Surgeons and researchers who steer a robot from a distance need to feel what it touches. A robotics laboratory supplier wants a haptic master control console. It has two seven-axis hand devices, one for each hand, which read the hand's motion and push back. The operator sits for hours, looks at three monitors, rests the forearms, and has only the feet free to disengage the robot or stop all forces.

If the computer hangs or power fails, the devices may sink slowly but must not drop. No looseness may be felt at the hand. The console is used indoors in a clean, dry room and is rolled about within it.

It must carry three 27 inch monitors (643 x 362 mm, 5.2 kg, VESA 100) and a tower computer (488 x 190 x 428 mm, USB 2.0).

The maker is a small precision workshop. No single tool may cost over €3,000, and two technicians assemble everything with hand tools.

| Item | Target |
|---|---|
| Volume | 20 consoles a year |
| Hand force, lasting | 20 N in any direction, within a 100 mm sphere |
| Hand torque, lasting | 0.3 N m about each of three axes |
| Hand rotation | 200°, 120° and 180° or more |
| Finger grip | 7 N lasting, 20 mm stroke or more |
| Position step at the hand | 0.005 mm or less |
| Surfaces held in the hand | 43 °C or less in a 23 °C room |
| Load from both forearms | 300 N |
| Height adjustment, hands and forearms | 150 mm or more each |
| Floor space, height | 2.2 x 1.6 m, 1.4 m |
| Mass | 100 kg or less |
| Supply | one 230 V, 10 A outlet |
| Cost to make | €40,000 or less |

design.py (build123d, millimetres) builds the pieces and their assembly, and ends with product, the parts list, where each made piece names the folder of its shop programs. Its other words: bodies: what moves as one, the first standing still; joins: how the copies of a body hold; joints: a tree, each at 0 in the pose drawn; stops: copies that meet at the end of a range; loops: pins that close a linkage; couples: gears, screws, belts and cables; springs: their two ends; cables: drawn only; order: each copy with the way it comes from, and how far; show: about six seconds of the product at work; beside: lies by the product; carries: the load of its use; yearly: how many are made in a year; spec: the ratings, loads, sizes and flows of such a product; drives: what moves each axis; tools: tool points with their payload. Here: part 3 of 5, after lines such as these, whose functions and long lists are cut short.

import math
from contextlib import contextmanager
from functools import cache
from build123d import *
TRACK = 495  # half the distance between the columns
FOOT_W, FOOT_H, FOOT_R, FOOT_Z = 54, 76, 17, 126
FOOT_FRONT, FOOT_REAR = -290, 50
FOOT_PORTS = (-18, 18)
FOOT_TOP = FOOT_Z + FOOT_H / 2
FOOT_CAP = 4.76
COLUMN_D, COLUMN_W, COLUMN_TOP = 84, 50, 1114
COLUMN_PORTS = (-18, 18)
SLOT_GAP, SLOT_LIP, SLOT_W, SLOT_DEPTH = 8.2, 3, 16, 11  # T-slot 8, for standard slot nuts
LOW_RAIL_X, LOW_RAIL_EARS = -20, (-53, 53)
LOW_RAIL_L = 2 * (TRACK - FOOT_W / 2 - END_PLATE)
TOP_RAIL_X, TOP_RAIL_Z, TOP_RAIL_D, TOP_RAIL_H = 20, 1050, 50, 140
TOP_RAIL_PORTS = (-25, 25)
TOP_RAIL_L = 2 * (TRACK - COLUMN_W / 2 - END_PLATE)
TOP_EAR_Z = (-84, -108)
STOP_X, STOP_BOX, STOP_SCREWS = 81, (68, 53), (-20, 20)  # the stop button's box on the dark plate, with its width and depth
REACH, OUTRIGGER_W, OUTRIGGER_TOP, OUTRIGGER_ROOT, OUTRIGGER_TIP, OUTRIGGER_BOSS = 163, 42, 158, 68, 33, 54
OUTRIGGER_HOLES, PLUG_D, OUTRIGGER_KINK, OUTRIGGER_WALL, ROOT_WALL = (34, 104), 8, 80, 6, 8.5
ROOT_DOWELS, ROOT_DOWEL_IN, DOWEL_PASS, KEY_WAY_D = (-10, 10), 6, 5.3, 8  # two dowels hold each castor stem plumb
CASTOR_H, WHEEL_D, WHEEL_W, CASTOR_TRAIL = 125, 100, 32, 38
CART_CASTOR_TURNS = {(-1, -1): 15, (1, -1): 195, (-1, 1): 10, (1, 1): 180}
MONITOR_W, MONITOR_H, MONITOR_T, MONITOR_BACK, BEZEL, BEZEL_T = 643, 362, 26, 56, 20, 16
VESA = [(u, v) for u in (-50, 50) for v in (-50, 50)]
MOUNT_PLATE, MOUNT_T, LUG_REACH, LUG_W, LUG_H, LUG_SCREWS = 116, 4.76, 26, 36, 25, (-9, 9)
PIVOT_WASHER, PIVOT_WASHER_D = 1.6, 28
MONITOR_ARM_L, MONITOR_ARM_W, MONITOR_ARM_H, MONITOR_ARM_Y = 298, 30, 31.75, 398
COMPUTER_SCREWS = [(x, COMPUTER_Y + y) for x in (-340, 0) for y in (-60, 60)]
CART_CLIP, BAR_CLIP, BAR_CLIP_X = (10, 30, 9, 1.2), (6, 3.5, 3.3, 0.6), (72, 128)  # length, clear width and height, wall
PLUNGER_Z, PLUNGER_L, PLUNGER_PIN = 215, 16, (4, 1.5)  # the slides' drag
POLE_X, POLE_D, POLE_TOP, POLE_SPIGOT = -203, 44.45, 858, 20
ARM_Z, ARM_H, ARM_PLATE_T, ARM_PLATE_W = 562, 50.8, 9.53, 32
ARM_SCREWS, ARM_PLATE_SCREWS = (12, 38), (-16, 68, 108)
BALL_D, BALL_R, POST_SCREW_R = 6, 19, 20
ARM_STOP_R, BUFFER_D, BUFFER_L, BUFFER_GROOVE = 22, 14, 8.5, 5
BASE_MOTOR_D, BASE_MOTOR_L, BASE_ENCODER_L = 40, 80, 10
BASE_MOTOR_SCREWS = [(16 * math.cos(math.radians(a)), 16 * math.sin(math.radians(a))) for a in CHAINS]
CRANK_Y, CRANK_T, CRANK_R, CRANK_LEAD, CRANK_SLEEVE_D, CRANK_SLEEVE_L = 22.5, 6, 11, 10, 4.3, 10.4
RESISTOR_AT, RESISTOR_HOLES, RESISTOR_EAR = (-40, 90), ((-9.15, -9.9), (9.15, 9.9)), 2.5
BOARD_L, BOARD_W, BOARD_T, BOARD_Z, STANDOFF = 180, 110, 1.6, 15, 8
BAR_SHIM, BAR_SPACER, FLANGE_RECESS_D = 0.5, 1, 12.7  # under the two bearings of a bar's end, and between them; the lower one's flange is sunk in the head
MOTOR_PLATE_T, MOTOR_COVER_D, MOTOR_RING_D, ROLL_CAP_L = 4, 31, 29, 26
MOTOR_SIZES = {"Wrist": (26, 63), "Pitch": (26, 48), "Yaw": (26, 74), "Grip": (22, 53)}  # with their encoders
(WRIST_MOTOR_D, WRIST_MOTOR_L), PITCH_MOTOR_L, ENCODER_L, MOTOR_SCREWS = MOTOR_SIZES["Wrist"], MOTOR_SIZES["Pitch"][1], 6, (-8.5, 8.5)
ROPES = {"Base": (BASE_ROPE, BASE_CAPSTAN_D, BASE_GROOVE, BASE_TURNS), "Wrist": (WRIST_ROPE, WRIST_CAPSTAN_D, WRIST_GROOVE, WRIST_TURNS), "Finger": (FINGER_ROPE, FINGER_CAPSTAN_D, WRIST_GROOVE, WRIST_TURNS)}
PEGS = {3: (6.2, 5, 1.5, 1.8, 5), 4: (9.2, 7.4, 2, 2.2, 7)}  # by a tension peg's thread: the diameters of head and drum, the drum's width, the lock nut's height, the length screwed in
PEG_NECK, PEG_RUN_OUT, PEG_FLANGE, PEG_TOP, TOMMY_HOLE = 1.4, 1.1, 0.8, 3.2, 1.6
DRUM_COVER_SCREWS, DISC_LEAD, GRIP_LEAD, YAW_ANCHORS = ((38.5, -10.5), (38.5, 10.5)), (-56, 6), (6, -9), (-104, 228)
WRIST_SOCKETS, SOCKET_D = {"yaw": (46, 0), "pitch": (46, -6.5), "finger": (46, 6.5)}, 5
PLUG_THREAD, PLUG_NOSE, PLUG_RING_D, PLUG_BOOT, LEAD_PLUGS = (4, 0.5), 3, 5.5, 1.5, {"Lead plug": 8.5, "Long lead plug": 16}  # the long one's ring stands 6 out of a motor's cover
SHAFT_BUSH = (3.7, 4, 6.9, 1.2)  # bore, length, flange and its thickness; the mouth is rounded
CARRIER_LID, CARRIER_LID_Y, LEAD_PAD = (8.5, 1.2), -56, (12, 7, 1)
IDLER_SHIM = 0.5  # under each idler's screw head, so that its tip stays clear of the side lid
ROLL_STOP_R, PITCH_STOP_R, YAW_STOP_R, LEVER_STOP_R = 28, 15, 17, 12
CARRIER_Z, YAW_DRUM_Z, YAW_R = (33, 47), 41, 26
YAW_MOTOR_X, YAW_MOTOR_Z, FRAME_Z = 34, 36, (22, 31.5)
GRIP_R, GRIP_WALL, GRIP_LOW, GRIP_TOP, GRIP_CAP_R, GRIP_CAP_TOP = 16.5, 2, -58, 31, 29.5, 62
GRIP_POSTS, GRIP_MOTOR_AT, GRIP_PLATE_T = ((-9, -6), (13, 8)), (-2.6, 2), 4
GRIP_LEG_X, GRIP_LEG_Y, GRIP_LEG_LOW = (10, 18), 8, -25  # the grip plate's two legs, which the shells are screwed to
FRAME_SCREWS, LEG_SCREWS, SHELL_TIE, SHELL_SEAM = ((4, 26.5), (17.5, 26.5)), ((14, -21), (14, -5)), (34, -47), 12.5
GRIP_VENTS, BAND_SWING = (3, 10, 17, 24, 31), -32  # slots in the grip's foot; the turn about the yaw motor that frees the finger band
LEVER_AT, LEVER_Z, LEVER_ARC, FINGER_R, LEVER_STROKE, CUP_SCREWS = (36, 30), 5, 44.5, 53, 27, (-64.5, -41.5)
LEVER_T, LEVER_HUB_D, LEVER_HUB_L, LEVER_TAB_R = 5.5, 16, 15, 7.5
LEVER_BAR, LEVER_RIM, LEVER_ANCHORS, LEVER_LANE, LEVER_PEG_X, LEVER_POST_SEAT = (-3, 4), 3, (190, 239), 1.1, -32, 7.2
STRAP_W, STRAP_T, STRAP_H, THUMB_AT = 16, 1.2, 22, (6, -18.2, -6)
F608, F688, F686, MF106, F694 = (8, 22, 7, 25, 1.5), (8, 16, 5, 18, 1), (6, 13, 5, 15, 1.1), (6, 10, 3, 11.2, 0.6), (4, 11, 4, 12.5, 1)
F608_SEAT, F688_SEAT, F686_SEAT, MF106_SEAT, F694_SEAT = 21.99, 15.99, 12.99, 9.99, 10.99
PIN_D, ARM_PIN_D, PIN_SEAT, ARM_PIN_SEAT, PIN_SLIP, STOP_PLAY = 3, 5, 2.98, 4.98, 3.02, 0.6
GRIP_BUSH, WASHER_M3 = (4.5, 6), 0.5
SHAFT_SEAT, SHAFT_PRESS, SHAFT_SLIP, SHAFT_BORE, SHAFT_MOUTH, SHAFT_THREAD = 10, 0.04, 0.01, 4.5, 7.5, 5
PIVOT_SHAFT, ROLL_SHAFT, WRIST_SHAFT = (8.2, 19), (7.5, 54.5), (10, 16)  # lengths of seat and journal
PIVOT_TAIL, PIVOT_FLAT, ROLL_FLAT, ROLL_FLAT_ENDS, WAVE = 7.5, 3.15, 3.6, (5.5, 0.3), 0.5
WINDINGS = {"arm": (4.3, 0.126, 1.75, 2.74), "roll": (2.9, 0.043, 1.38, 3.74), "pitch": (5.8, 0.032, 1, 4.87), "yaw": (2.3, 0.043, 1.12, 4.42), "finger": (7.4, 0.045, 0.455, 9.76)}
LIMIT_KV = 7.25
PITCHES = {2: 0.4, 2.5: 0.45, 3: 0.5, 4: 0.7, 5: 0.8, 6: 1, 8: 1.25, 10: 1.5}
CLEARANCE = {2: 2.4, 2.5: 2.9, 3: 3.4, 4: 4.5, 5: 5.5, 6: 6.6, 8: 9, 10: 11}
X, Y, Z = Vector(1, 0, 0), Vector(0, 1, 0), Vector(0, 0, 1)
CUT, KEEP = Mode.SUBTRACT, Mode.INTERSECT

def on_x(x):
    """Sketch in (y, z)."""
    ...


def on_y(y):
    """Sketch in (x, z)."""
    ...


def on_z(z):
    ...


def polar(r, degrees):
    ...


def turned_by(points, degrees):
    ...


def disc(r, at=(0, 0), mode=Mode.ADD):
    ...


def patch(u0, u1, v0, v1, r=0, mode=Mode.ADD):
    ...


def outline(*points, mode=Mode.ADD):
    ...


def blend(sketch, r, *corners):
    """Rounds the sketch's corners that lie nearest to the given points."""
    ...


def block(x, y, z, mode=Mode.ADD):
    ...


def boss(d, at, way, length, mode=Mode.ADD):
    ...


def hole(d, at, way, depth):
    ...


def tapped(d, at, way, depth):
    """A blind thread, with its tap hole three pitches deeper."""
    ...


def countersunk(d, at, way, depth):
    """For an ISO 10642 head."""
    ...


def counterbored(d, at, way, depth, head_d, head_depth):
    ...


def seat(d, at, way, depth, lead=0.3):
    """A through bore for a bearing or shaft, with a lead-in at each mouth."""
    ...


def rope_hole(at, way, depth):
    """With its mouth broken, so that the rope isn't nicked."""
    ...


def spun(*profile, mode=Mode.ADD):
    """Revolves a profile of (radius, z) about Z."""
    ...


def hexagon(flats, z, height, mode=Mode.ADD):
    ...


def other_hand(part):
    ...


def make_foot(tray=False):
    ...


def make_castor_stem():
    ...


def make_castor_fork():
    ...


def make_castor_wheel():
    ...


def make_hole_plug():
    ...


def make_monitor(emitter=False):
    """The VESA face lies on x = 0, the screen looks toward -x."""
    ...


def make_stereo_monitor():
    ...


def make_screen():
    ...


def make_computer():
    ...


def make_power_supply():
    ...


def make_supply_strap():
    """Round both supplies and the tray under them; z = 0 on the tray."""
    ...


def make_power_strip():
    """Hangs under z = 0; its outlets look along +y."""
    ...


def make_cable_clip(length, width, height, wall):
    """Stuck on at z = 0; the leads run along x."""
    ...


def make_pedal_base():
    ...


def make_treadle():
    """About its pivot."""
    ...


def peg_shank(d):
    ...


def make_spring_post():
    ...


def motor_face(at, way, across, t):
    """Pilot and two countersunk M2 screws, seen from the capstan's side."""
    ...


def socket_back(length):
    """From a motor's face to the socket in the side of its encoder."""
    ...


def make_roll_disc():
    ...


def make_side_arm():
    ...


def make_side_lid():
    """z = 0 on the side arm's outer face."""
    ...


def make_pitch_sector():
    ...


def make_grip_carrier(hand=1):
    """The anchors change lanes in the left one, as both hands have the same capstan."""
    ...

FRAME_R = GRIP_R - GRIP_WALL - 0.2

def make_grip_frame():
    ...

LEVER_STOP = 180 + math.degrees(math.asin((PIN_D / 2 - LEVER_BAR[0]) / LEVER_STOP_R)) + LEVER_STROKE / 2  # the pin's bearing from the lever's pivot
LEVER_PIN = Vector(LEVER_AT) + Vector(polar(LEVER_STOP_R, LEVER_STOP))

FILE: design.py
def make_grip_plate():
    t = GRIP_PLATE_T
    with BuildPart() as plate:
        with BuildSketch() as plan:
            disc(FRAME_R)
            outline((0, -FRAME_R), (19, -FRAME_R), (19, 8), (LEVER_AT[0] + 4, LEVER_AT[1] - 4.5), (LEVER_AT[0] - 4, LEVER_AT[1] + 4.5), (10, FRAME_R), (0, FRAME_R))
            disc(LEVER_TAB_R, LEVER_AT)
            blend(plan, 4, (19, 8), (10, FRAME_R))
            blend(plan, 1, (19, -FRAME_R))
        extrude(amount=t)
        for side, spots in ((-1, LEG_SCREWS[:1]), (1, LEG_SCREWS)):
            with BuildSketch():
                patch(*GRIP_LEG_X, side * GRIP_LEG_Y, side * FRAME_R, 1)
            extrude(amount=GRIP_LEG_LOW)
            for x, z in spots:
                hole(2.5, (x, side * FRAME_R, z), Y * -side, FRAME_R - GRIP_LEG_Y)
        for at in GRIP_POSTS:
            boss(6, (*at, t), Z, FRAME_Z[0] - t)
            tapped(2, (*at, FRAME_Z[0]), -Z, 5.5)
        motor_face((*GRIP_MOTOR_AT, t), -Z, Y, t)
        seat(LEVER_POST_SEAT, (*LEVER_AT, 0), Z, t)
        hole(PIN_SEAT, LEVER_PIN, Z, t)
        hole(GRIP_BUSH[1], (*GRIP_LEAD, 0), Z, t)
    return plate.part


def grip_half(side, screws):
    """Countersunk screws draw its pads onto the metal, and centre it there."""
    with BuildPart() as shell:
        for inset, mode in ((0, Mode.ADD), (GRIP_WALL, CUT)):
            with BuildPart(mode=mode) as body:
                with BuildSketch(on_z(GRIP_LOW + inset)):
                    with Locations((YAW_MOTOR_X / 2, 0)):
                        SlotCenterToCenter(YAW_MOTOR_X, 2 * (GRIP_R - inset))
                extrude(amount=GRIP_TOP - GRIP_LOW)
                fillet(body.edges().group_by(Axis.Z)[0], 5 - inset)
        boss(8, (SHELL_TIE[0], 0, SHELL_TIE[1]), Y * side, GRIP_R - 1)
        block((-60, 60), sorted((0, -side * 40)), (-90, 60), CUT)
        for x in GRIP_VENTS:
            block((x - 1.25, x + 1.25), sorted((side * 2.5, side * 10)), (GRIP_LOW, GRIP_LOW + GRIP_WALL), CUT)
        for x, z in screws:
            boss(7, (x, side * FRAME_R, z), Y * side, 1)
            countersunk(2.5, (x, side * GRIP_R, z), Y * -side, GRIP_R - FRAME_R)
    return shell.part


def strap_saddle(at, side):
    """A grooved bar on two pillars; the strap passes behind it."""
    x, y, z = at
    with BuildPart() as saddle:
        block((x - STRAP_W / 2 - 6, x + STRAP_W / 2 + 6), sorted((y - side * 2, y + side * 5)), (z - STRAP_H / 2 + 0.6, z + STRAP_H / 2 - 0.6))
        block((x - STRAP_W / 2 - 0.5, x + STRAP_W / 2 + 0.5), sorted((y - side * 1.1, y + side * 1.1)), (z - 20, z + 20), CUT)
        hole(26, (x - 20, y + side * 16.2, z), X, 40)
    return saddle.part


def make_thumb_shell():
    with BuildPart() as shell:
        add(grip_half(-1, (FRAME_SCREWS[0], LEG_SCREWS[0])))
        add(strap_saddle(THUMB_AT, -1))
        hole(1.7, (SHELL_TIE[0], 0, SHELL_TIE[1]), -Y, 10)
    return shell.part


def make_finger_band():
    """The finger's side above the lever. It swings out about the yaw motor and lifts off, with the lever in place."""
    with BuildPart() as band:
        add(grip_half(1, FRAME_SCREWS))
        split(bisect_by=on_z(SHELL_SEAM), keep=Keep.TOP)
    return band.part


def make_finger_shell():
    """The lever's window is open at the top, so that the shell slides off downward."""
    top = SHELL_SEAM - 0.3
    with BuildPart() as shell:
        add(grip_half(1, LEG_SCREWS))
        split(bisect_by=on_z(top), keep=Keep.BOTTOM)
        block((-9, 39), (8, 20), (-0.5, top), CUT)
        block((-15, 0), (4, 20), (LEVER_Z - 0.8, top), CUT)
        counterbored(2, (SHELL_TIE[0], GRIP_R, SHELL_TIE[1]), -Y, GRIP_R, 5, GRIP_R - 3)
    return shell.part


def make_grip_cap():
    low = YAW_DRUM_Z + 1
    with BuildPart() as cap:
        for inset, mode in ((0, Mode.ADD), (GRIP_WALL, CUT)):
            with BuildPart(mode=mode) as body:
                with BuildSketch(on_z(GRIP_TOP + 0.3)) as plan:
                    disc(GRIP_CAP_R - inset)
                    disc(GRIP_R - inset, (YAW_MOTOR_X, 0))
                    blend(plan, 5 + inset, (25, 14), (25, -14))
                extrude(amount=GRIP_CAP_TOP - GRIP_TOP - 0.3 - inset)
                if not inset:
                    fillet(body.edges().group_by(Axis.Z)[-1], 1.5)
        block((-40, YAW_MOTOR_X - 5), (-40, 40), (0, low), CUT)
        hole(CLEARANCE[2], (YAW_MOTOR_X, 0, YAW_MOTOR_Z + MOTOR_PLATE_T - 2), X, 20)
    return cap.part


def make_finger_lever(hand=1):
    """About its pivot, the finger toward -x. A bearing sits in each end of the hub. The anchors change lanes in the left one."""
    hub, inner = LEVER_HUB_D / 2, LEVER_ARC - LEVER_RIM
    with BuildPart() as lever:
        with BuildSketch() as plan:
            disc(LEVER_ARC)
            disc(inner, mode=CUT)
            outline((0, 0), polar(70, 180), polar(70, 225), polar(LEVER_ARC + 1, LEVER_ANCHORS[1] + 6.5), polar(inner - 1, LEVER_ANCHORS[1] + 1), mode=KEEP)
            patch(CUP_SCREWS[0] - 3.5, 0, *LEVER_BAR, 2)
            disc(hub)
            spur = turned_by([(0, PIN_D / 2), (LEVER_STOP_R + 1.5, PIN_D / 2), (LEVER_STOP_R + 1.5, 5.5), (0, 5.5)], LEVER_STOP + LEVER_STROKE / 2)
            outline(*spur)  # the stop pin stands between it and the bar
            blend(plan, 2.5, (-inner, -3), (-LEVER_ARC, -3), (1 - hub, -3), (1 - hub, 4), polar(hub, 240), polar(hub, 272))
        extrude(amount=LEVER_T)
        boss(LEVER_HUB_D, (0, 0, 0), Z, LEVER_HUB_L)
        seat(MF106_SEAT, (0, 0, 0), Z, LEVER_HUB_L)
        for x in CUP_SCREWS:
            hole(CLEARANCE[2], (x, 0.5, 0), Z, LEVER_T)
        for a, side in zip(LEVER_ANCHORS, (-1, 1)):
            rope_hole((*polar(LEVER_ARC, a), LEVER_T / 2 - hand * side * LEVER_LANE), Vector(*polar(-1, a), 0), LEVER_RIM + 0.5)
        hole(3, (LEVER_PEG_X, LEVER_BAR[0], LEVER_T / 2), Y, LEVER_BAR[1] - LEVER_BAR[0])
    return lever.part


LEVER_CLIP_Z = LEVER_Z + LEVER_HUB_L + MF106[4] + WAVE


def make_lever_post():
    """Pressed into the grip plate from below, up to its head"""
    s, j, shoulder, clip = (LEVER_POST_SEAT + SHAFT_PRESS) / 2, (MF106[0] - SHAFT_SLIP) / 2, LEVER_Z - MF106[4], LEVER_CLIP_Z
    with BuildPart() as post:
        spun((0, -1), (4.5, -1), (4.5, 0), (s, 0), (s, shoulder - 0.2), (s - 0.2, shoulder), (j, shoulder), (j, clip), (2.5, clip), (2.5, clip + 0.75), (j, clip + 0.75), (j, clip + 1.5), (j - 0.3, clip + 1.8), (0, clip + 1.8))
    return post.part


def make_lever_cap():
    with BuildPart() as cap:
        spun((0, 3.5), (5.8, 3.5), (5.8, 0), (7, 0), (7, 5), (0, 5))
        fillet(cap.edges().group_by(Axis.Z)[-1], 1.5)
    return cap.part


FINGER_AT = (-FINGER_R, 0.5, -13.5)


def make_finger_cup():
    with BuildPart() as cup:
        add(strap_saddle(FINGER_AT, 1))
        block((-FINGER_R - 14, -FINGER_R + 14), (-2.5, -0.7), (-STRAP_H - 3, 0))
        for x in CUP_SCREWS:
            block((x - 2.6, x + 2.6), (-2.5, 3.5), (-12, 0))
            hole(1.7, (x, 0.5, 0), -Z, 8)
    return cup.part


def make_strap():
    """A closed loop: its straight run lies along z at the origin, the finger on +y."""
    with BuildPart() as strap:
        with BuildSketch(on_x(-STRAP_W / 2)):
            for inset, mode in ((0, Mode.ADD), (STRAP_T, CUT)):
                with BuildSketch(mode=mode) as loop:
                    patch(inset - STRAP_T / 2, 23 - inset, inset - STRAP_H / 2 - 0.6, STRAP_H / 2 + 0.6 - inset)
                    fillet(loop.vertices().group_by(Axis.X)[-1], 11 - inset)
                    fillet(loop.vertices().group_by(Axis.X)[0], 2 - inset)
        extrude(amount=STRAP_W)
    return strap.part


def make_roll_disc_left():
    return other_hand(make_roll_disc())


def make_side_arm_left():
    return other_hand(make_side_arm())


def make_side_lid_left():
    return other_hand(make_side_lid())


def make_finger_band_left():
    return other_hand(make_finger_band())


def make_pitch_sector_left():
    return other_hand(make_pitch_sector())


def make_grip_carrier_left():
    return other_hand(make_grip_carrier(-1))


def make_grip_frame_left():
    return other_hand(make_grip_frame())


def make_grip_plate_left():
    return other_hand(make_grip_plate())


def make_thumb_shell_left():
    return other_hand(make_thumb_shell())


def make_finger_shell_left():
    return other_hand(make_finger_shell())


def make_finger_lever_left():
    return other_hand(make_finger_lever(-1))


def make_finger_cup_left():
    return other_hand(make_finger_cup())


# ---------------------------------------------------------------- bought parts

SCREW_HEADS = {2: (3.8, 1.5), 2.5: (4.5, 2), 3: (5.5, 2.5), 4: (7, 3), 5: (8.5, 4), 6: (10, 5), 8: (13, 6), 10: (16, 8)}
PAN_HEADS = {2: (4, 1.6), 2.2: (4, 1.6), 3: (5.6, 2.4)}
BUTTON_HEADS = {2.5: (4.7, 1.4), 3: (5.7, 1.65), 4: (7.6, 2.2), 5: (9.5, 2.75), 6: (10.5, 3.3), 8: (14, 4.4)}

def make_screw(standard, d, length):
    r = d / 2
    shank = [(0, -length), (0.8 * r, -length), (r, 0.2 * r - length)]
    with BuildPart() as screw:
        if standard == "ISO4762":
            head, key = SCREW_HEADS[d]
            spun(*shank, (r, 0), (head / 2, 0), (head / 2, 0.9 * d), (head / 2 - 0.1 * d, d), (0, d))
            hexagon(key, 0.45 * d, d, CUT)
        elif standard == "ISO10642":
            spun(*shank, (r, -0.62 * d), (1.12 * d, 0), (0, 0))
            hexagon(0.63 * d, -0.4 * d, d, CUT)
        elif standard == "ISO4026":
            spun(*shank, (r, 0), (0, 0))
            hexagon(r, -r, d, CUT)
        else:
            (head, high), rim, crown = (BUTTON_HEADS[d], 0.2, 0.22) if standard == "ISO7380" else (PAN_HEADS[d], 0.45, 0.29)
            spun(*shank, (r, 0), (head / 2, 0), (head / 2, rim * high), (0.4 * head, (0.53 + 0.6 * rim) * high), (crown * head, high), (0, high))
            hexagon(0.6 * d, 0.35 * high, d, CUT)
    return screw.part


def ring(bore, outside, width):
    with BuildPart() as part:
        spun((bore / 2, 0), (outside / 2, 0), (outside / 2, width), (bore / 2, width))
    return part.part


def race_d(size):
    return round(size[0] + 0.325 * (size[1] - size[0]), 1)


def make_inner_ring(size):
    """With its row of balls as a ridge. The flange's side lies on z = 0, here and in the outer ring."""
    bore, race, middle = size[0] / 2, race_d(size) / 2, size[2] / 2
    with BuildPart() as inner:
        spun((bore, 0), (race, 0), (race, middle - 0.6), (race + 0.4, middle - 0.6), (race + 0.4, middle + 0.6), (race, middle + 0.6), (race, size[2]), (bore, size[2]))
    return inner.part


def make_outer_ring(size):
    _, outside, width, flange, lip = size
    bore, middle = race_d(size) / 2 + 0.05, width / 2
    with BuildPart() as outer:
        spun((bore, 0.2), (outside / 2 - 0.8, 0.2), (outside / 2 - 0.8, 0), (flange / 2, 0), (flange / 2, lip), (outside / 2, lip), (outside / 2, width - 0.2), (outside / 2 - 0.2, width),
             (outside / 2 - 0.8, width), (outside / 2 - 0.8, width - 0.2), (bore, width - 0.2), (bore, middle + 0.62), (bore + 0.4, middle + 0.62), (bore + 0.4, middle - 0.62), (bore, middle - 0.62))
    return outer.part


def make_nut(d, flats, height):
    with BuildPart() as nut:
        hexagon(flats, 0, height)
        hole(d, (0, 0, 0), Z, height)
    return nut.part


def make_lock_nut():
    with BuildPart() as nut:
        add(make_nut(8, 13, 6.8))
        spun((4, 6.8), (6.1, 6.8), (5.2, 9.2), (4, 9.2))
    return nut.part


def make_clip():
    with BuildPart() as clip:
        with BuildSketch():
            disc(5.5)
            disc(2.5, mode=CUT)
            outline((0, 2.05), (2, 2.05), (6, 3), (6, -3), (2, -2.05), (0, -2.05), mode=CUT)
        extrude(amount=0.7)
    return clip.part


def make_dowel(d, length):
    r = d / 2
    with BuildPart() as pin:
        spun((0, 0), (r - 0.2, 0), (r, 0.4), (r, length - 0.4), (r - 0.2, length), (0, length))
    return pin.part


def make_shaft_bush():
    """z = 0 on the shaft's end."""
    (bore, length, flange, t), r = SHAFT_BUSH, SHAFT_BORE / 2 - 0.025
    with BuildPart() as bush:
        with BuildSketch(Plane.XZ) as half:
            outline((bore / 2, -length), (r, -length), (r, 0), (flange / 2, 0), (flange / 2, t), (bore / 2, t))
            blend(half, t, (bore / 2, t))
        revolve(axis=Axis.Z)
    return bush.part


def make_lead_pad():
    with BuildPart() as pad:
        Box(*LEAD_PAD, align=(Align.CENTER, Align.CENTER, Align.MIN))
    return pad.part


def make_idler_outer():
    with BuildPart() as outer:
        spun((2.2, 0.2), (3.1, 0.2), (3.1, 0), (4, 0), (4, 1), (3.5, 1.5), (4, 2), (4, 3), (3.1, 3), (3.1, 2.8), (2.2, 2.8), (2.2, 2), (2.6, 2), (2.6, 1), (2.2, 1))
    return outer.part


def make_idler_inner():
    with BuildPart() as inner:
        spun((1.5, 0), (2.15, 0), (2.15, 1.02), (2.55, 1.02), (2.55, 1.98), (2.15, 1.98), (2.15, 3), (1.5, 3))
    return inner.part


def make_ball():
    with BuildPart() as ball:
        Sphere(BALL_D / 2)
    return ball.part


def make_slot_nut(d):
    """z = 0 under the slot's lips; its length runs along y."""
    with BuildPart() as nut:
        with BuildSketch(on_y(-10)):
            outline((-3.9, 1.5), (3.9, 1.5), (3.9, 0), (6.9, 0), (6.9, -2), (4.5, -5.5), (-4.5, -5.5), (-6.9, -2), (-6.9, 0), (-3.9, 0))
        extrude(amount=20, dir=Y)
        hole(d, (0, 0, 2), -Z, 8)
    return nut.part


def make_clinch_nut():
    with BuildPart() as nut:
        spun((2, -0.9), (2.7, -0.9), (2.7, 0), (3.95, 0), (3.95, 2), (2, 2))
    return nut.part


def make_standoff():
    with BuildPart() as standoff:
        hexagon(5.5, 0, STANDOFF)
        boss(3, (0, 0, 0), -Z, 6)
        hole(3, (0, 0, STANDOFF), -Z, 6)
    return standoff.part


def socket_floor(d):
    return 0.38 * d - PLUG_NOSE


def motor_case(d, length, shaft, pilot, screws, thread):
    """Front face on z = 0, the encoder at the tail."""
    encoder, spigot = (ENCODER_L, 0.4) if d < 30 else (BASE_ENCODER_L, 1.5)
    with BuildPart() as case:
        spun((0, -length), (0.38 * d, -length), (0.38 * d, encoder - length), (d / 2, encoder - length), (d / 2, 0), (pilot / 2, 0), (pilot / 2, spigot), (0, spigot))
        hole(shaft + 0.05, (0, 0, 2), -Z, 0.75 * length + 2)
        for at in screws:
            hole(thread, (*at, 0), -Z, 2 * thread + 0.5)
        if d < 30:
            hole(PLUG_THREAD[0], (0, socket_floor(d) - 0.6, -socket_back(length)), Y, d)
    return case.part


def motor_shaft(shaft, length, out):
    with BuildPart() as rotor:
        spun((0, -0.75 * length + 0.05), (shaft / 2, -0.75 * length + 0.05), (shaft / 2, out - 0.2), (shaft / 2 - 0.2, out), (0, out))
    return rotor.part


def make_lead_plug(length):
    """Its nose on z = 0; the ring screws it into the socket."""
    nose, r, boot = PLUG_THREAD[0] / 2, PLUG_RING_D / 2, length - PLUG_BOOT
    with BuildPart() as plug:
        spun((0, 0), (nose - 0.3, 0), (nose, 0.3), (nose, PLUG_NOSE), (r, PLUG_NOSE), (r, boot), (1.9, boot), (1.7, length), (0, length))
        with Locations((0, 0, boot)):  # the grip of its ring
            with PolarLocations(r, 10):
                Box(0.5, 0.6, 6, mode=CUT)
    return plug.part


def make_lead_socket():
    """Panel face on z = 0."""
    r, b, floor = SOCKET_D / 2 - 0.025, PLUG_THREAD[0] / 2, 0.4 - PLUG_NOSE
    with BuildPart() as socket:
        spun((0, -6), (r, -6), (r, 0), (r + 0.5, 0), (r + 0.5, 1), (b, 1), (b, floor), (0, floor))
    return socket.part


def make_brake_resistor():
    """Stands on z = 0, its terminals along x."""
    with BuildPart() as resistor:
        block((-13.5, 13.5), (-7, 7), (0, 14.5))
        boss(2, (-24, 0, 7.5), X, 48)
        for u, v in RESISTOR_HOLES:
            block((u - 4.35, u + 4.35), sorted((0, math.copysign(14, v))), (0, RESISTOR_EAR))
            hole(3.2, (u, v, 0), Z, RESISTOR_EAR)
    return resistor.part


def make_plunger():
    """The tip of its pin, pushed back by what it rubs on, lies on z = 0."""
    (pin, out), end = PLUNGER_PIN, -PLUNGER_PIN[1] - PLUNGER_L
    with BuildPart() as plunger:
        spun((0, 0), (pin / 2 - 0.8, 0), (pin / 2, -0.8), (pin / 2, -out), (4, -out), (4, end + 0.8), (3.2, end), (0, end))
    return plunger.part


def make_clamp_lever():
    with BuildPart() as lever:
        for x, z, w, h in ((0, 18, 11.5, 9), (22, 22, 10, 8), (50, 30, 10.5, 7), (78, 36, 12, 7)):
            with BuildSketch(Plane((x, 0, z), x_dir=Y, z_dir=X)):
                Ellipse(w / 2, h / 2)
        loft()
        spun((0, -12), (3.3, -12), (4, -11.2), (4, 0), (8, 0), (8, 2), (6.5, 2), (6.5, 6), (9.25, 6), (8.2, 25), (7, 26), (5.3, 26), (5.3, 25), (5, 25), (5, 26.4), (3.2, 27.6), (0, 27.6))
        hexagon(3, 25.4, 3, CUT)  # the screw that holds the lever on its stud
    return lever.part


def make_panel_socket(d, flange):
    """Panel face on z = 0."""
    with BuildPart() as socket:
        spun((0, -15), (d / 2 - 2, -15), (d / 2 - 2, -9), (d / 2, -9), (d / 2, 0), (flange / 2, 0), (flange / 2, 2), (d / 2, 2), (d / 2, 8), (d / 2 - 1.5, 8), (d / 2 - 1.5, 2), (0, 2))
    return socket.part


def make_reset_button():
    """Panel face on z = 0."""
    with BuildPart() as button:
        spun((0, -15), (4, -15), (4, -9), (6, -9), (6, 0), (7.5, 0), (7.5, 1.2), (5, 2), (4.2, 2), (4.2, 3.5), (0, 3.8))
    return button.part


def make_stop_box():
    """Its back on z = 0."""
    width, depth = STOP_BOX
    with BuildPart() as box:
        with BuildSketch():
            RectangleRounded(width, width, 4)
        extrude(amount=depth)
        for v in STOP_SCREWS:
            hole(4, (0, v, 0), Z, 8)
    return box.part


def make_stop_button():
    """On the face of its box."""
    face = STOP_BOX[1]
    with BuildPart() as button:
        spun((0, face), (11, face), (11, face + 12), (20, face + 14), (20, face + 22), (17, face + 27), (0, face + 28))
    return button.part


def make_plug(d, length):
    with BuildPart() as plug:
        spun((0, 2), (d / 2 - 1.5, 2), (d / 2 - 1.5, 8), (d / 2, 8), (d / 2, 2.5), (d / 2 + 1.2, 2.5), (d / 2 + 1.2, 13), (d / 2 - 1, 14), (d / 2 - 1, length - 8), (4, length), (0, length))
        with Locations((0, 0, 9)):  # the grip of its ring
            with PolarLocations(d / 2 + 1.2, 12):
                Box(1, 1.2, 6, mode=CUT)
    return plug.part


def make_rocker_switch():
    with BuildPart() as switch:
        block((-9.5, 9.5), (-6.35, 6.35), (-11, 0))
        block((-3.9, 3.9), (-2.4, 2.4), (-17.1, -11))
        block((-10.5, 10.5), (-7.5, 7.5), (0, 2))
        with BuildSketch(on_y(-5)):
            outline((-8.3, 2), (8.3, 2), (8.3, 5.1), (0, 3.1), (-8.3, 3.1))
        extrude(amount=10, dir=Y)
    return switch.part


# ---------------------------------------------------------------- pieces

ALUMINIUM, PROFILE, STAINLESS, NYLON = "aluminium 6061-T6", "aluminium 6063-T6", "stainless steel 303", "PA12"
SILVER, BRIGHT, WHITE, GREY, BLACK = "#d4d5d4 aluminium", "stainless steel", "#f2f3f4 paint", "#9aa3aa paint", "black plastic"
SHAPES, PIECES = {}, {}


def made(material, finish, *names):
    for name in names:
        folder = name.lower().replace(" ", "_")
        SHAPES[name] = globals()["make_" + folder]
        PIECES[name] = {"folder": folder, "material": material, "finish": finish}


def bought(name, shape, what, finish=None, **more):
    SHAPES[name] = shape
    PIECES[name] = {"bought": what, **({"finish": finish} if finish else {}), **more}


def threads(d, spans, male=False, pitch=None):
    return [{"male": male, "d": d, "pitch": pitch or PITCHES[d], "from": list(a), "to": list(b)} for a, b in spans]


def pair(*names):
    return [n + hand for n in names for hand in ("", " left")]


make_near_foot = make_foot
made(PROFILE, SILVER, "Column", "Low rail", "Top rail", "Cable duct", "Near foot", "Far foot")
made(PROFILE, "#e6e5e1 paint", "Leg", "Leg slide", "Beam")
made("aluminium A356", GREY, "Outrigger")
made("aluminium 5052-H32", GREY, "Foot cap")
made("aluminium 5052-H32", "#4b4d4c paint", "Dark plate", "Mount plate", "Pad base")
made("aluminium 5052-H32", SILVER, "Low end plate", "Top end plate", "Tray", "Arm plate", "Sector lid", "Disc lid", *pair("Side lid"))
made("steel DC01", "#d5d6d2 paint", "Hood half")
made(NYLON, "#93a1aa paint", "Castor cap", "Column cap", "Beam cap")
made(NYLON, "black paint", "Leg collar")
made("foam", "#232225 rubber", "Forearm pad")
made(ALUMINIUM, "#3a3b3c paint", "Mount lug")
made(ALUMINIUM, SILVER, "Monitor arm", "Tray bearer", "Leg core", "Device arm", "Pole", "Rear post", "Base plate", "Arm bracket", "Sector arm", "Spring crank", "Barrel block", "Platform", "Wedge",
     "Roll bracket", "Roll hub", "Roll motor plate", "Roll drum", "Pitch motor seat", *pair("Roll disc", "Side arm", "Pitch sector", "Grip carrier", "Grip frame", "Grip plate", "Finger lever"))
made(ALUMINIUM, "polished aluminium", "Pole clamp")
made("aluminium 7075-T6", SILVER, "Link bar")
made(STAINLESS, BRIGHT, "Base capstan", "Wrist capstan", "Finger capstan", "Lever post", "Tension peg M3", "Tension peg M4")
made("stainless steel 420", BRIGHT, "Pivot shaft", "Cross shaft", "Roll shaft", "Wrist shaft")  # bar that is sold tempered to 800 MPa (1.4021 QT800)
made(NYLON, WHITE, "Rear cover", "Front cover", "Slot liner", "Drum cover", "Roll motor sleeve", "Roll motor cap", "Web cover", "Pitch motor cover", "Pitch cap", "Grip cap", "Lever cap", "Lead clamp", "Carrier lid",
     *pair("Thumb shell", "Finger shell", "Finger band", "Finger cup"))
made("FR4", "green", "Controller board")

FINE_M8 = dict(male=True, pitch=0.75)
for shaft, (_, journal) in (("Pivot shaft", PIVOT_SHAFT), ("Roll shaft", ROLL_SHAFT), ("Wrist shaft", WRIST_SHAFT)):
    PIECES[shaft]["threads"] = threads(8, [((0, 0, journal), (0, 0, journal + SHAFT_THREAD))], **FINE_M8)

CASTOR = "swivel castor 100 x 32, nylon fork, stem M10 x 25, brake, 80 kg"
bought("Castor stem", make_castor_stem, CASTOR, "blackened steel", grams=110, threads=threads(10, [((0, 0, 0), (0, 0, 25))], True))
bought("Castor fork", make_castor_fork, CASTOR, BLACK, grams=170)
bought("Castor wheel", make_castor_wheel, CASTOR, BLACK, grams=220)
bought("Hole plug", make_hole_plug, "domed hole plug 8, polyethylene", "#aab2b8 plastic", material="LDPE", grams=0.3)
VESA_THREADS = threads(4, [((0, u, v), (-10, u, v)) for u, v in VESA])
for name, shape, what in (("Plain", make_monitor, "27 inch monitor, VESA 100, 230 V 45 W"), ("Stereo", make_stereo_monitor, "27 inch 3D monitor with emitter, VESA 100, 230 V 60 W")):
    bought(name + " monitor", shape, what, "#1b1b1c plastic", grams=4700, threads=VESA_THREADS)
    bought(name + " screen", make_screen, what, "#050505 paint", grams=500)
bought("Computer", make_computer, "tower computer, 230 V 400 W", "#2c2f30 plastic", grams=9000, threads=threads(4, [((x, y, 0), (x, y, 10)) for x, y in COMPUTER_SCREWS]))
bought("Power supply", make_power_supply, "desktop power supply 100-240 V to 24 V, 6.7 A, 160 W, with fuse, overload protection and over-voltage trip at 30 V", BLACK, grams=620)
bought("Supply strap", make_supply_strap, "hook-and-loop strap 25 mm", "black fabric", material="fabric", grams=8, flexible=True)
bought("Power strip", make_power_strip, "power strip 230 V 10 A, six IEC outlets, IEC inlet with switch and fuse, earth terminal", BLACK, grams=480)
bought("Cart clip", lambda: make_cable_clip(*CART_CLIP), "self-adhesive cable clip 30 x 9, nylon", "#c9cbcc plastic", material="PA6", grams=1.2)
bought("Bar clip", lambda: make_cable_clip(*BAR_CLIP), "self-adhesive cable clip for 3.2 mm, nylon", "white plastic", material="PA6", grams=0.1)
PEDAL = "double foot switch, momentary, two contacts a treadle (left break, right make), 24 V, 212 x 128, with a lead in three branches"
bought("Pedal base", make_pedal_base, PEDAL, "#151515 paint", grams=600)
bought("Treadle", make_treadle, PEDAL, "#2b2b2c plastic", grams=70)
bought("Clamp lever", make_clamp_lever, "adjustable clamping lever M8 x 12, lever 78 mm, zinc", "black paint", grams=85, threads=threads(8, [((0, 0, 0), (0, 0, -12))], True))
bought("Drag plunger", make_plunger, "spring plunger M8 x 16 with acetal pin, 80 N at the fitted stroke", BRIGHT, grams=4, threads=threads(8, [((0, 0, -PLUNGER_PIN[1]), (0, 0, -PLUNGER_PIN[1] - PLUNGER_L))], True))
for d in (4, 8):
    bought(f"Slot nut M{d}", lambda d=d: make_slot_nut(d), f"T-slot nut for profile, slot 8, M{d}, steel", "zinc steel", grams=10, threads=threads(d, [((0, 0, 1.5), (0, 0, -5.5))]))
bought("Clinch nut", make_clinch_nut, "CLINCH M4")
bought("Pivot washer", lambda: ring(8.4, PIVOT_WASHER_D, PIVOT_WASHER), "friction washer 8.4 x 28 x 1.6, acetal", BLACK, material="acetal (POM)", grams=1.3)
bought("Washer M3", lambda: ring(3.2, 7, WASHER_M3), "ISO7089 M3")
bought("Earth washer", lambda: ring(4.3, 8, 1.3), "toothed lock washer DIN6798 M4, with the earth lead's ring terminal", "zinc steel", grams=0.35)
bought("Pivot nut", make_lock_nut, "ISO7040 M8")
bought("Shaft nut", lambda: make_nut(8, 13, 4), "self-locking bearing nut M8 x 0.75 x 4, with nylon patch", "zinc steel", grams=3, threads=threads(8, [((0, 0, 0), (0, 0, 4))], pitch=0.75))
for d, length in ((PIN_D, 8), (PIN_D, 12), (ARM_PIN_D, 16), (ARM_PIN_D, 20)):
    bought(f"Dowel {d}x{length}", lambda a=(d, length): make_dowel(*a), f"hardened dowel pin ISO8734 {d} x {length}, steel", BRIGHT, grams=round(0.0062 * d * d * length, 1))
for d, flats in ((3, 5.5), (4, 7)):
    PIECES[f"Tension peg M{d}"]["threads"] = threads(d, [((0, 0, -PEG_RUN_OUT), (0, 0, -peg_shank(d)))], True)
    bought(f"Lock nut M{d}", lambda a=(d, flats, PEGS[d][3]): make_nut(*a), f"thin hexagon nut ISO4035 M{d}, stainless", BRIGHT, grams=round(0.031 * d * d, 2), threads=threads(d, [((0, 0, 0), (0, 0, PEGS[d][3]))]))
bought("Stop buffer", lambda: ring(ARM_PIN_D - 0.1, BUFFER_D, BUFFER_L), f"polyurethane buffer sleeve {ARM_PIN_D} x {BUFFER_D} x {BUFFER_L}, 90 Shore A", "black rubber", material="TPU", grams=1.4)
bought("Shaft bush", make_shaft_bush, f"flanged nylon cable bush {SHAFT_BUSH[0]} x {SHAFT_BORE}, rounded mouth", "white plastic", material="PA6", grams=0.1)
bought("Lead pad", make_lead_pad, "self-adhesive foam pad 12 x 7 x 1.5, squeezed to 1", "black rubber", material="foam", grams=0.02)
for name, t in (("Bar shim", BAR_SHIM), ("Bar spacer", BAR_SPACER)):
    bought(name, lambda t=t: ring(4.1, 8, t), f"shim ring DIN988 4 x 8 x {t}, steel", BRIGHT, grams=round(0.29 * t, 2))
bought("Grip lead bush", lambda: ring(GRIP_BUSH[0], GRIP_BUSH[1] - 0.05, GRIP_PLATE_T), f"nylon cable bush {GRIP_BUSH[0]} x {GRIP_BUSH[1]} x {GRIP_PLATE_T}", "white plastic", material="PA6", grams=0.1)
for name, length in LEAD_PLUGS.items():
    bought(name, lambda length=length: make_lead_plug(length), f"keyed nano circular cable plug, screw-locked M4 x 0.5, {length} long, 11 ways, 1 A a way, with cable grip", BLACK, grams=round(0.05 * length, 1),
           threads=threads(PLUG_THREAD[0], [((0, 0, 0), (0, 0, PLUG_NOSE))], True, PLUG_THREAD[1]))
bought("Lead socket", make_lead_socket, "keyed nano circular panel socket 5, screw-locked M4 x 0.5, 11 ways, 1 A a way", BLACK, grams=0.2, threads=threads(PLUG_THREAD[0], [((0, 0, 1), (0, 0, 0.4 - PLUG_NOSE))], pitch=PLUG_THREAD[1]))
bought("Brake resistor", make_brake_resistor, "aluminium-housed resistor 12 ohm, 25 W", "#c9a43c aluminium", grams=14)
bought("Mount ball", make_ball, "BALL 6")
bought("Clip", make_clip, "DIN6799 5")
bought("Wave washer 8", lambda: ring(8.05, 10.5, WAVE), "bearing preload wave washer 8 x 10.5, free height 1.0, 45 N at 0.5", BRIGHT, material="spring steel", grams=0.1)
bought("Wave washer 6", lambda: ring(6.05, 7.3, WAVE), "bearing preload wave washer 6 x 7.3, free height 0.9, 25 N at 0.5", BRIGHT, material="spring steel", grams=0.05)
for name, size, grams in (("F608", F608, (9.5, 3.5)), ("F688", F688, (3.2, 0.9)), ("F686", F686, (2.2, 0.8)), ("MF106", MF106, (0.55, 0.25)), ("F694", F694, (1.4, 0.5))):
    what = f"flanged ball bearing {name}ZZ {size[0]} x {size[1]} x {size[2]}"
    bought(name + " outer", lambda size=size: make_outer_ring(size), what, BRIGHT, grams=grams[0])
    bought(name + " inner", lambda size=size: make_inner_ring(size), what, BRIGHT, grams=grams[1])
IDLER = "V-groove guide ball bearing 3 x 8 x 3"
bought("Idler inner", make_idler_inner, IDLER, BRIGHT, grams=0.2)
bought("Idler outer", make_idler_outer, IDLER, BRIGHT, grams=0.5)
bought("Crank sleeve", lambda: ring(3.1, CRANK_SLEEVE_D, CRANK_SLEEVE_L), "spacer sleeve 3.1 x 4.3 x 10.4, steel", BRIGHT, grams=0.6)
bought("Idler shim", lambda: ring(3.1, 4.3, IDLER_SHIM), f"shim ring 3.1 x 4.3 x {IDLER_SHIM}, steel", BRIGHT, grams=0.03)
bought("Idler spacer", lambda: ring(3.1, 4.3, 3), "spacer sleeve 3.1 x 4.3 x 3, steel", BRIGHT, grams=0.2)
# The motors are built to order, with front bearings for the ropes' pull. Those of wrist and grip have a keyed socket for motor and encoder.
SMALL_FACE = (3, 12, 8, [(u, 0) for u in MOTOR_SCREWS], 2)
for name, what, d, length, shaft, out, pilot, screws, thread, grams in (
        ("Base", "ironless DC motor 40 x 80, 24 V, 4.3 ohm, 220 mNm at 1.75 A, with encoder 24000 counts", BASE_MOTOR_D, BASE_MOTOR_L + BASE_ENCODER_L, 6, 20, 15, BASE_MOTOR_SCREWS, 3, 565),
        ("Wrist", "ironless DC motor 26 x 57, 2.9 ohm, 59 mNm at 1.38 A, run on 24 V, shaft 3 x 12, with encoder 4096 counts", *MOTOR_SIZES["Wrist"], *SMALL_FACE, 175),
        ("Pitch", "ironless DC motor 26 x 42, 24 V, 5.8 ohm, 32 mNm at 1 A, shaft 3 x 12, with encoder 4096 counts", *MOTOR_SIZES["Pitch"], *SMALL_FACE, 118),
        ("Yaw", "ironless DC motor 26 x 68, 2.3 ohm, 69 mNm at 1.6 A, run on 24 V, shaft 3 x 12, with encoder 4096 counts and 10k thermistor", *MOTOR_SIZES["Yaw"], *SMALL_FACE, 200),
        ("Grip", "ironless DC motor 22 x 47, 7.4 ohm, 30 mNm at 0.67 A, run on 24 V, shaft 3 x 12, with encoder 4096 counts", *MOTOR_SIZES["Grip"], *SMALL_FACE, 95)):
    socket = threads(PLUG_THREAD[0], [[(0, socket_floor(d) + y, -socket_back(length)) for y in (PLUG_NOSE, -0.6)]], pitch=PLUG_THREAD[1]) if name in MOTOR_SIZES else []
    bought(name + " motor", lambda a=(d, length, shaft, pilot, screws, thread): motor_case(*a), what, "blackened steel", grams=grams - round(0.006 * shaft ** 2 * length),
           threads=threads(thread, [((*at, 0), (*at, -2 * thread - 0.5)) for at in screws]) + socket)
    bought(name + " rotor", lambda a=(shaft, length, out): motor_shaft(*a), what, BRIGHT, grams=round(0.006 * shaft ** 2 * length))
bought("Spring post", make_spring_post, "spring anchor eye bolt M4 x 8, closed eye 3", BRIGHT, grams=2, threads=threads(4, [((0, 0, 0), (0, 0, -8))], True))
bought("Standoff", make_standoff, "brass board spacer M3 x 8, with stud", "brass", grams=2, threads=threads(3, [((0, 0, 0), (0, 0, -6))], True) + threads(3, [((0, 0, STANDOFF), (0, 0, STANDOFF - 6))]))
for name, what, d, flange in (("Power", "screw-locked round connector GX16, 2 pins, 7 A", 16, 19), ("IO", "round panel socket GX12, 7 pins", 12, 15), ("USB", "round panel socket, USB 2.0 type B", 20, 23)):
    bought(name + " socket", lambda a=(d, flange): make_panel_socket(*a), what, "chrome", grams=12, threads=threads(d, [((0, 0, 0), (0, 0, -9)), ((0, 0, 2), (0, 0, 8))][:1 + (name != "USB")], True, 1))
    bought(name + " socket nut", lambda a=(d, flange, 3): make_nut(*a), f"panel nut M{d} x 1", "chrome", grams=d / 8, threads=threads(d, [((0, 0, 0), (0, 0, 3))], pitch=1))
bought("Power plug", lambda: make_plug(16, 40), "screw-locked round cable plug GX16, 2 pins, 7 A", "chrome", grams=20, threads=threads(16, [((0, 0, 2.5), (0, 0, 8))], pitch=1))
bought("IO plug", lambda: make_plug(12, 34), "screw-locked round cable plug GX12, 7 pins", "chrome", grams=12, threads=threads(12, [((0, 0, 2.5), (0, 0, 8))], pitch=1))
bought("USB plug", lambda: make_plug(20, 26), "USB 2.0 type B cable plug", BLACK, grams=10)
bought("Reset button", make_reset_button, "panel push button 12, momentary, one make contact, 24 V 1 A", "chrome", grams=7, threads=threads(12, [((0, 0, 0), (0, 0, -9))], True, 1))
bought("Reset button nut", lambda: make_nut(12, 15, 3), "panel nut M12 x 1", "chrome", grams=1.5, threads=threads(12, [((0, 0, 0), (0, 0, 3))], pitch=1))
bought("Power switch", make_rocker_switch, "SWITCH rocker")
STOP_STATION = "latching emergency stop button 40, turned to release, two break contacts, 24 V 1 A, in a box 68 x 68 x 53 with two M4 threads in its back"
bought("Stop box", make_stop_box, STOP_STATION, "#e3b81c plastic", grams=130, threads=threads(4, [((0, v, 0), (0, v, 8)) for v in STOP_SCREWS]))
bought("Stop button", make_stop_button, STOP_STATION, "#c4201f plastic", grams=40)
bought("Strap", make_strap, "hook-and-loop strap 16 mm", "black fabric", material="fabric", grams=2, flexible=True)


# ---------------------------------------------------------------- putting together

PLACES, BODIES = {}, {"cart": []}
JOINS, JOINTS, LOOPS, COUPLES, DRIVES, SPRINGS, CABLES, TOOLS, STOPS, BESIDE = ([] for _ in range(10))
STEPS, SOCKETS = [[]], {}
SCREW_NAMES = {"ISO4762": "Cap screw", "ISO7380": "Button screw", "ISO10642": "Countersunk screw", "ISO4026": "Set screw", "ISO7045": "Pan screw", "TAPPING": "Tapping screw"}
CAP, BUTTON, SUNK, SET, PAN, TAPPING = SCREW_NAMES


def numbers(vector):
    return [round(v, 6) + 0.0 for v in vector]


class Link:
    """The coordinates of one body in the console. With hand = -1 all that is put on it is mirrored."""

    def __init__(self, body, place=Location(), hand=1):
        self.body, self.place, self.hand = body, place, hand
        BODIES.setdefault(body, [])

    def point(self, p):
        p = Vector(p)
        return (self.place * Pos(p.X, p.Y * self.hand, p.Z)).position

    def way(self, v):
        return (self.point(v) - self.point((0, 0, 0))).normalized()

    def moved(self, at=(0, 0, 0), axis=Z, degrees=0, body=None):
        axis, at = Vector(axis), Vector(at)
        turn = Location((0, 0, 0), (axis.X, axis.Y * self.hand, axis.Z), degrees * self.hand)
        return Link(body or self.body, self.place * Pos(at.X, at.Y * self.hand, at.Z) * turn, self.hand)

    def copy(self, name, at=(0, 0, 0), z=Z, x=None, over=""):
        """A piece without a hand is turned over its own x or z for the left."""
        z = Vector(z)
        x = Vector(x) if x is not None else Y if abs(z.X) > 0.9 else X - z * z.X
        flip = lambda axis: -1 if self.hand < 0 and over == axis else 1
        if self.hand < 0 and name + " left" in PIECES:
            name += " left"
        PLACES.setdefault(name, []).append(Plane(self.point(at), self.way(x) * flip("x"), self.way(z) * flip("z")).location)
        BODIES[self.body].append(f"{name}-{len(PLACES[name])}")
        return BODIES[self.body][-1]

    def step(self, copies, come=None, travel=30, **more):
        STEPS[-1].append({"put": list(copies), **({"from": numbers(self.way(come)), "travel": travel} if come is not None else {}), **more})

    def put(self, name, at=(0, 0, 0), z=Z, x=None, come=None, travel=30, over="", join=None, **more):
        copy = self.copy(name, at, z, x, over)
        self.step([copy], come, travel, **more)
        if join:
            JOINS.append([copy, *join])
        return copy

    def screws(self, standard, d, length, spots, z, sunk=0, side=None):
        """Heads bear on the spots and look along z; they come from that much further out, or in from one side."""
        size = f"{'' if standard == TAPPING else 'M'}{d}x{length}"
        name = f"{SCREW_NAMES[standard]} {size}"
        bought(name, lambda: make_screw(standard, d, length), f"{standard} {size}")
        copies = [self.copy(name, at, z) for at in spots]
        if side is None:
            self.step(copies, z, length + 1 + sunk)
        for copy in copies if side is not None else ():
            self.step([copy], path=[numbers(self.way(z) * (length + 1 + sunk)), numbers(self.way(side) * side.length)])
        return copies

    @contextmanager
    def group(self, name, come=None, travel=100, **more):
        STEPS.append([])
        yield
        steps = STEPS.pop()
        STEPS[-1].append({"group": name, "steps": steps})
        self.step(["@" + name], come, travel, **more)

    def hinge(self, name, child, at, axis, limits=None, **more):
        JOINTS.append({"name": name, "type": "hinge", "on": self.body, "moves": child.body, "at": numbers(self.point(at)), "axis": numbers(self.way(axis) * self.hand),
                       **({"range": [round(v, 1) for v in limits]} if limits else {}), **more})
        return name

    def loop(self, other, at, axis, **more):
        LOOPS.append({"between": [self.body, other.body], "at": numbers(self.point(at)), "axis": numbers(self.way(axis)), **more})

    def bearing(self, name, shaft, housing, at, out, size):
        """A flanged bearing, pressed into the housing's face at that point; its inner ring goes with the shaft's link."""
        face = Vector(at) + out * size[4]
        outer = self.copy(name + " outer", face, -out)
        inner = Link(shaft.body, self.place, self.hand).copy(name + " inner", face, -out)
        self.step([outer, inner], out, size[2] + 3)
        JOINS.append([outer, housing, "press"])
        return inner

    def via(self, *spots):
        """Points of a cable on this link, each with its direction."""
        return [[self.body, numbers(self.point(p)), numbers(self.way(v))] for p, v in spots]


def cable(d, finish, *runs):
    CABLES.append({"d": d, "finish": finish, "through": [spot for run in runs for spot in run]})


def motor(link, name, kind, at, shaft, x):
    """A motor, with its capstan bonded on, pushed home from behind its plate."""
    rotor = link.moved(body=name)
    link.hinge(name, rotor, at, shaft)
    case, spindle = link.copy(kind + " motor", at, shaft, x, "x"), rotor.copy(kind + " rotor", at, shaft, x)
    capstan, gap = {"Base": ("Base capstan", 2), "Grip": ("Finger capstan", 1)}.get(kind, ("Wrist capstan", 1))
    with link.group(name + " unit", -shaft, 30):
        link.step([case, spindle])
        rotor.put(capstan, Vector(at) + shaft * gap, shaft, come=shaft, join=(spindle, "glue"))
    if kind in MOTOR_SIZES:
        (d, length), out = MOTOR_SIZES[kind], shaft.cross(x)
        SOCKETS[name] = link, Vector(at) - shaft * socket_back(length) + out * socket_floor(d), out, "Lead plug" if kind in ("Yaw", "Grip") else "Long lead plug"
    return name, case, spindle


def plug_in(name):
    link, floor, out, plug = SOCKETS[name]
    link.put(plug, floor, out, come=out, travel=PLUG_NOSE + 1 if plug == "Lead plug" else 10)


def rope_ratio(radius, kind="Wrist"):
    """Between the rope's centre lines, on the wheel and in the capstan's 60 degree groove."""
    rope, capstan, groove, _ = ROPES[kind]
    return (2 * radius + rope) / (capstan - 1.516 * groove + 2 * rope)


def peg(link, d, at, out):
    """Turned until the rope is tight, then locked by its nut."""
    link.put(f"Lock nut M{d}", at, out, come=out, travel=6)
    link.put(f"Tension peg M{d}", Vector(at) + out * (PEGS[d][3] + PEG_NECK), out, come=out, travel=peg_shank(d) + 1)


def shaft_bush(link, holder, at, out):
    """In each mouth that the leads turn against."""
    link.put("Shaft bush", at, out, come=out, travel=SHAFT_BUSH[1] + 1, join=(holder, "glue"))


def dowel(link, d, length, at, way, holder, come=None):
    """Pressed in with retaining compound."""
    return link.put(f"Dowel {d}x{length}", at, way, come=way if come is None else come, travel=length + 4, join=(holder, "press"))


def end_stops(joint, *pairs):
    limits = next(j["range"] for j in JOINTS if j["name"] == joint)
    STOPS.extend({"joint": joint, "at": at, "between": list(between)} for at, between in zip(limits, pairs * 2))


def drive(joint, unit, ratio, axis, speed):
    """The rated torque is that of the motor's lasting current; the peak is set by its bridge's current limit."""
    (rotor, case, spindle), (_, per_ampere, lasting, kilohms) = unit, WINDINGS[axis]
    rated, peak = (math.floor(abs(ratio) * per_ampere * amperes * 100) / 100 for amperes in (lasting, LIMIT_KV / kilohms))
    COUPLES.append({"follows": rotor, "drive": joint, "ratio": round(ratio, 2), "cable": True})
    DRIVES.append({"joint": joint, "by": [case, spindle], "rated": rated, "peak": peak, "speed": speed, "brake": False})


def preload(link, at, out, gap=0):
    link.put("Wave washer 8", at, out, come=out, travel=gap + 16)
    link.put("Shaft nut", Vector(at) + out * WAVE, out, come=out, travel=16)


CART = Link("cart")


def outrigger(link, end, turn, root_length, holder):
    """The link's origin is the root face's middle on the floor, x outward."""
    for v in ROOT_DOWELS:
        dowel(link, ARM_PIN_D, 16, (ROOT_DOWEL_IN - 16, v, FOOT_Z), X, holder)
    arm = link.put("Outrigger", (0, 0, OUTRIGGER_TOP), come=X)
    link.screws(CAP, 8, root_length, [(ROOT_WALL, 0, FOOT_Z + v) for v in reversed(FOOT_PORTS)], X, 6, Z * -70)
    name = f"castor {len(PLACES['Outrigger'])}"
    fork = link.moved((REACH, 0, CASTOR_H), Z, turn - (180 if end < 0 else 0), name + " fork")
    wheel = fork.moved((CASTOR_TRAIL, 0, WHEEL_D / 2 - CASTOR_H), body=name + " wheel")
    link.step([link.copy("Castor stem", (REACH, 0, CASTOR_H)), fork.copy("Castor fork"), wheel.copy("Castor wheel", z=Y)], -Z)
    link.hinge(name + " swivel", fork, (REACH, 0, CASTOR_H), Z)
    fork.hinge(name + " roll", wheel, (CASTOR_TRAIL, 0, WHEEL_D / 2 - CASTOR_H), Y)
    link.put("Castor cap", (REACH, 0, OUTRIGGER_TOP), come=Z, travel=40, join=(arm, "glue"))
    for x in OUTRIGGER_HOLES:
        link.put("Hole plug", (x, 0, OUTRIGGER_TOP), come=Z, travel=12, join=(arm, "snap"))


def slot_nuts(link, d, spots, out, along, travel):
    """Slid along the slot from its open end; the spots lie on the profile's face."""
    return [link.put(f"Slot nut M{d}", Vector(at) - out * SLOT_LIP, out, along.cross(out), come=along, travel=travel(Vector(at))) for at in spots]


def side_frame(side):
    y, foot, inward = side * TRACK, CART.moved((0, side * TRACK, 0)), Y * -side
    with CART.group("near frame" if side < 0 else "far frame", Y * side, 60):
        beam = foot.put("Near foot" if side < 0 else "Far foot", (0, 0, FOOT_Z))
        column = foot.put("Column", (0, 0, FOOT_TOP if side < 0 else COLUMN_TOP), Z * -side, come=Z)
        foot.screws(CAP, 8, 95, [(u, 0, FOOT_Z - FOOT_H / 2) for u in COLUMN_PORTS], -Z)
        for end, x in ((-1, FOOT_FRONT), (1, FOOT_REAR)):
            foot.put("Foot cap", (x, 0, FOOT_Z), X * end, Y, come=X * end)
            outrigger(foot.moved((x + end * FOOT_CAP, 0, 0), Z, 90 - 90 * end), end, CART_CASTOR_TURNS[end, side], 30, beam)
        up = lambda at: COLUMN_TOP - at.Z + 12
        slot_nuts(foot, 8, [(-COLUMN_D / 2, 0, ARM_Z + v) for v in ARM_PLATE_SCREWS], -X, Z, up)
        slot_nuts(foot, 8, [(0, -side * COLUMN_W / 2, TOP_RAIL_Z + v) for v in reversed(TOP_EAR_Z)], inward, Z, up)
        foot.put("Column cap", (0, 0, COLUMN_TOP), come=Z, join=(column, "glue"))
        with foot.group(f"device arm {side + 2}", -X):
            foot.put("Device arm", (POLE_X, 0, ARM_Z))
            foot.put("Arm plate", (-COLUMN_D / 2, 0, ARM_Z), -X, -Y, come=X)
            foot.screws(SUNK, 8, 25, [(-COLUMN_D / 2, 0, ARM_Z + v) for v in ARM_SCREWS], X)
        foot.screws(BUTTON, 8, 18, [(-COLUMN_D / 2 - ARM_PLATE_T, 0, ARM_Z + v) for v in ARM_PLATE_SCREWS], -X)
        foot.put("Pole", (POLE_X, 0, ARM_Z + ARM_H), come=Z)
        foot.screws(CAP, 10, 50, [(POLE_X, 0, ARM_Z + 12)], -Z, 14)

def rails():
    low_end, top_end = TRACK - FOOT_W / 2, TRACK - COLUMN_W / 2
    side_frame(-1)
    with CART.group("low rail", Y):
        CART.put("Low rail", (LOW_RAIL_X, -LOW_RAIL_L / 2, FOOT_Z), Y)
        for side in (-1, 1):
            CART.put("Low end plate", (LOW_RAIL_X, side * LOW_RAIL_L / 2, FOOT_Z), Y * side, come=Y * side)
            CART.screws(SUNK, 8, 25, [(LOW_RAIL_X + u, side * low_end, FOOT_Z) for u in COLUMN_PORTS], Y * side)
    with CART.group("top rail", Y):
        CART.put("Top rail", (TOP_RAIL_X, TOP_RAIL_L / 2, TOP_RAIL_Z), -Y)
        spots = sorted((TOP_RAIL_X - TOP_RAIL_D / 2, y + u, TOP_RAIL_Z + v) for y in (0, -MONITOR_ARM_Y, MONITOR_ARM_Y) for u, v in VESA)
        slot_nuts(CART, 4, spots, -X, Y, lambda at: TRACK - at.Y)
        CART.put("Dark plate", (0, -TOP_RAIL_L / 2, TOP_RAIL_Z), -Y, come=-Y)
        CART.put("Top end plate", (0, top_end, TOP_RAIL_Z), -Y, come=Y)
        for side in (-1, 1):
            CART.screws(SUNK, 8, 25, [(TOP_RAIL_X, side * top_end, TOP_RAIL_Z + v) for v in TOP_RAIL_PORTS], Y * side)
    for side in (-1, 1):
        if side > 0:
            side_frame(1)
        CART.screws(BUTTON, 6, 18, [(LOW_RAIL_X + u, side * LOW_RAIL_L / 2, FOOT_Z) for u in LOW_RAIL_EARS], Y * -side)
        CART.screws(BUTTON, 8, 16, [(0, side * TOP_RAIL_L / 2, TOP_RAIL_Z + v) for v in TOP_EAR_Z], Y * -side)
    clips = [("Column-1", (-10, COLUMN_W / 2 - TRACK, z), Y, Z) for z in (280, 540, 800)] + [("Low rail-1", (LOW_RAIL_X + COLUMN_D / 2, y, FOOT_Z), X, Y) for y in (-360, 0, 360)]
    clips.append(("Column-2", (-10, TRACK + COLUMN_W / 2, 740), Y, X))
    for holder, at, out, along in clips + [("Top rail-1", (TOP_RAIL_X, y, TOP_RAIL_Z - TOP_RAIL_H / 2), -Z, Y) for y in (-320, -60, 320)]:
        CART.put("Cart clip", at, out, along, come=out, join=(holder, "glue"))


def mount(link, up, length):
    """Plate and lug; the link's origin is the pivot, the plate lies toward -x, and the lug's face looks up or down."""
    with link.group(f"mount {len(PLACES.get('Mount lug', ())) + 1}", X):
        link.put("Mount plate", (-LUG_REACH, 0, 0), X, Y * up.Z)
        link.put("Mount lug", up * -PIVOT_WASHER / 2, up, come=X)
        link.screws(SUNK, 6, 16, [(-LUG_REACH, u, -up.Z * (LUG_H + PIVOT_WASHER) / 2) for u in LUG_SCREWS], -X)
    link.screws(CAP, 4, length, [(MOUNT_T - LUG_REACH, u, v) for u, v in VESA], X)


def pivot_bolt(link, top):
    link.screws(CAP, 8, 5 * math.ceil((top + LUG_H + 10) / 5), [(0, 0, top)], Z, MONITOR_H / 2)
    link.put("Pivot nut", (0, 0, -LUG_H - PIVOT_WASHER / 2), -Z, come=-Z, travel=MONITOR_H / 2)


def monitor(link, kind, up):
    with link.group(f"monitor {len(PLACES.get('Pivot washer', ()))}", -X, 60):
        link.step([link.copy(kind + " monitor", (-LUG_REACH, 0, 0)), link.copy(kind + " screen", (-LUG_REACH, 0, 0))])
        mount(link, up, 12)
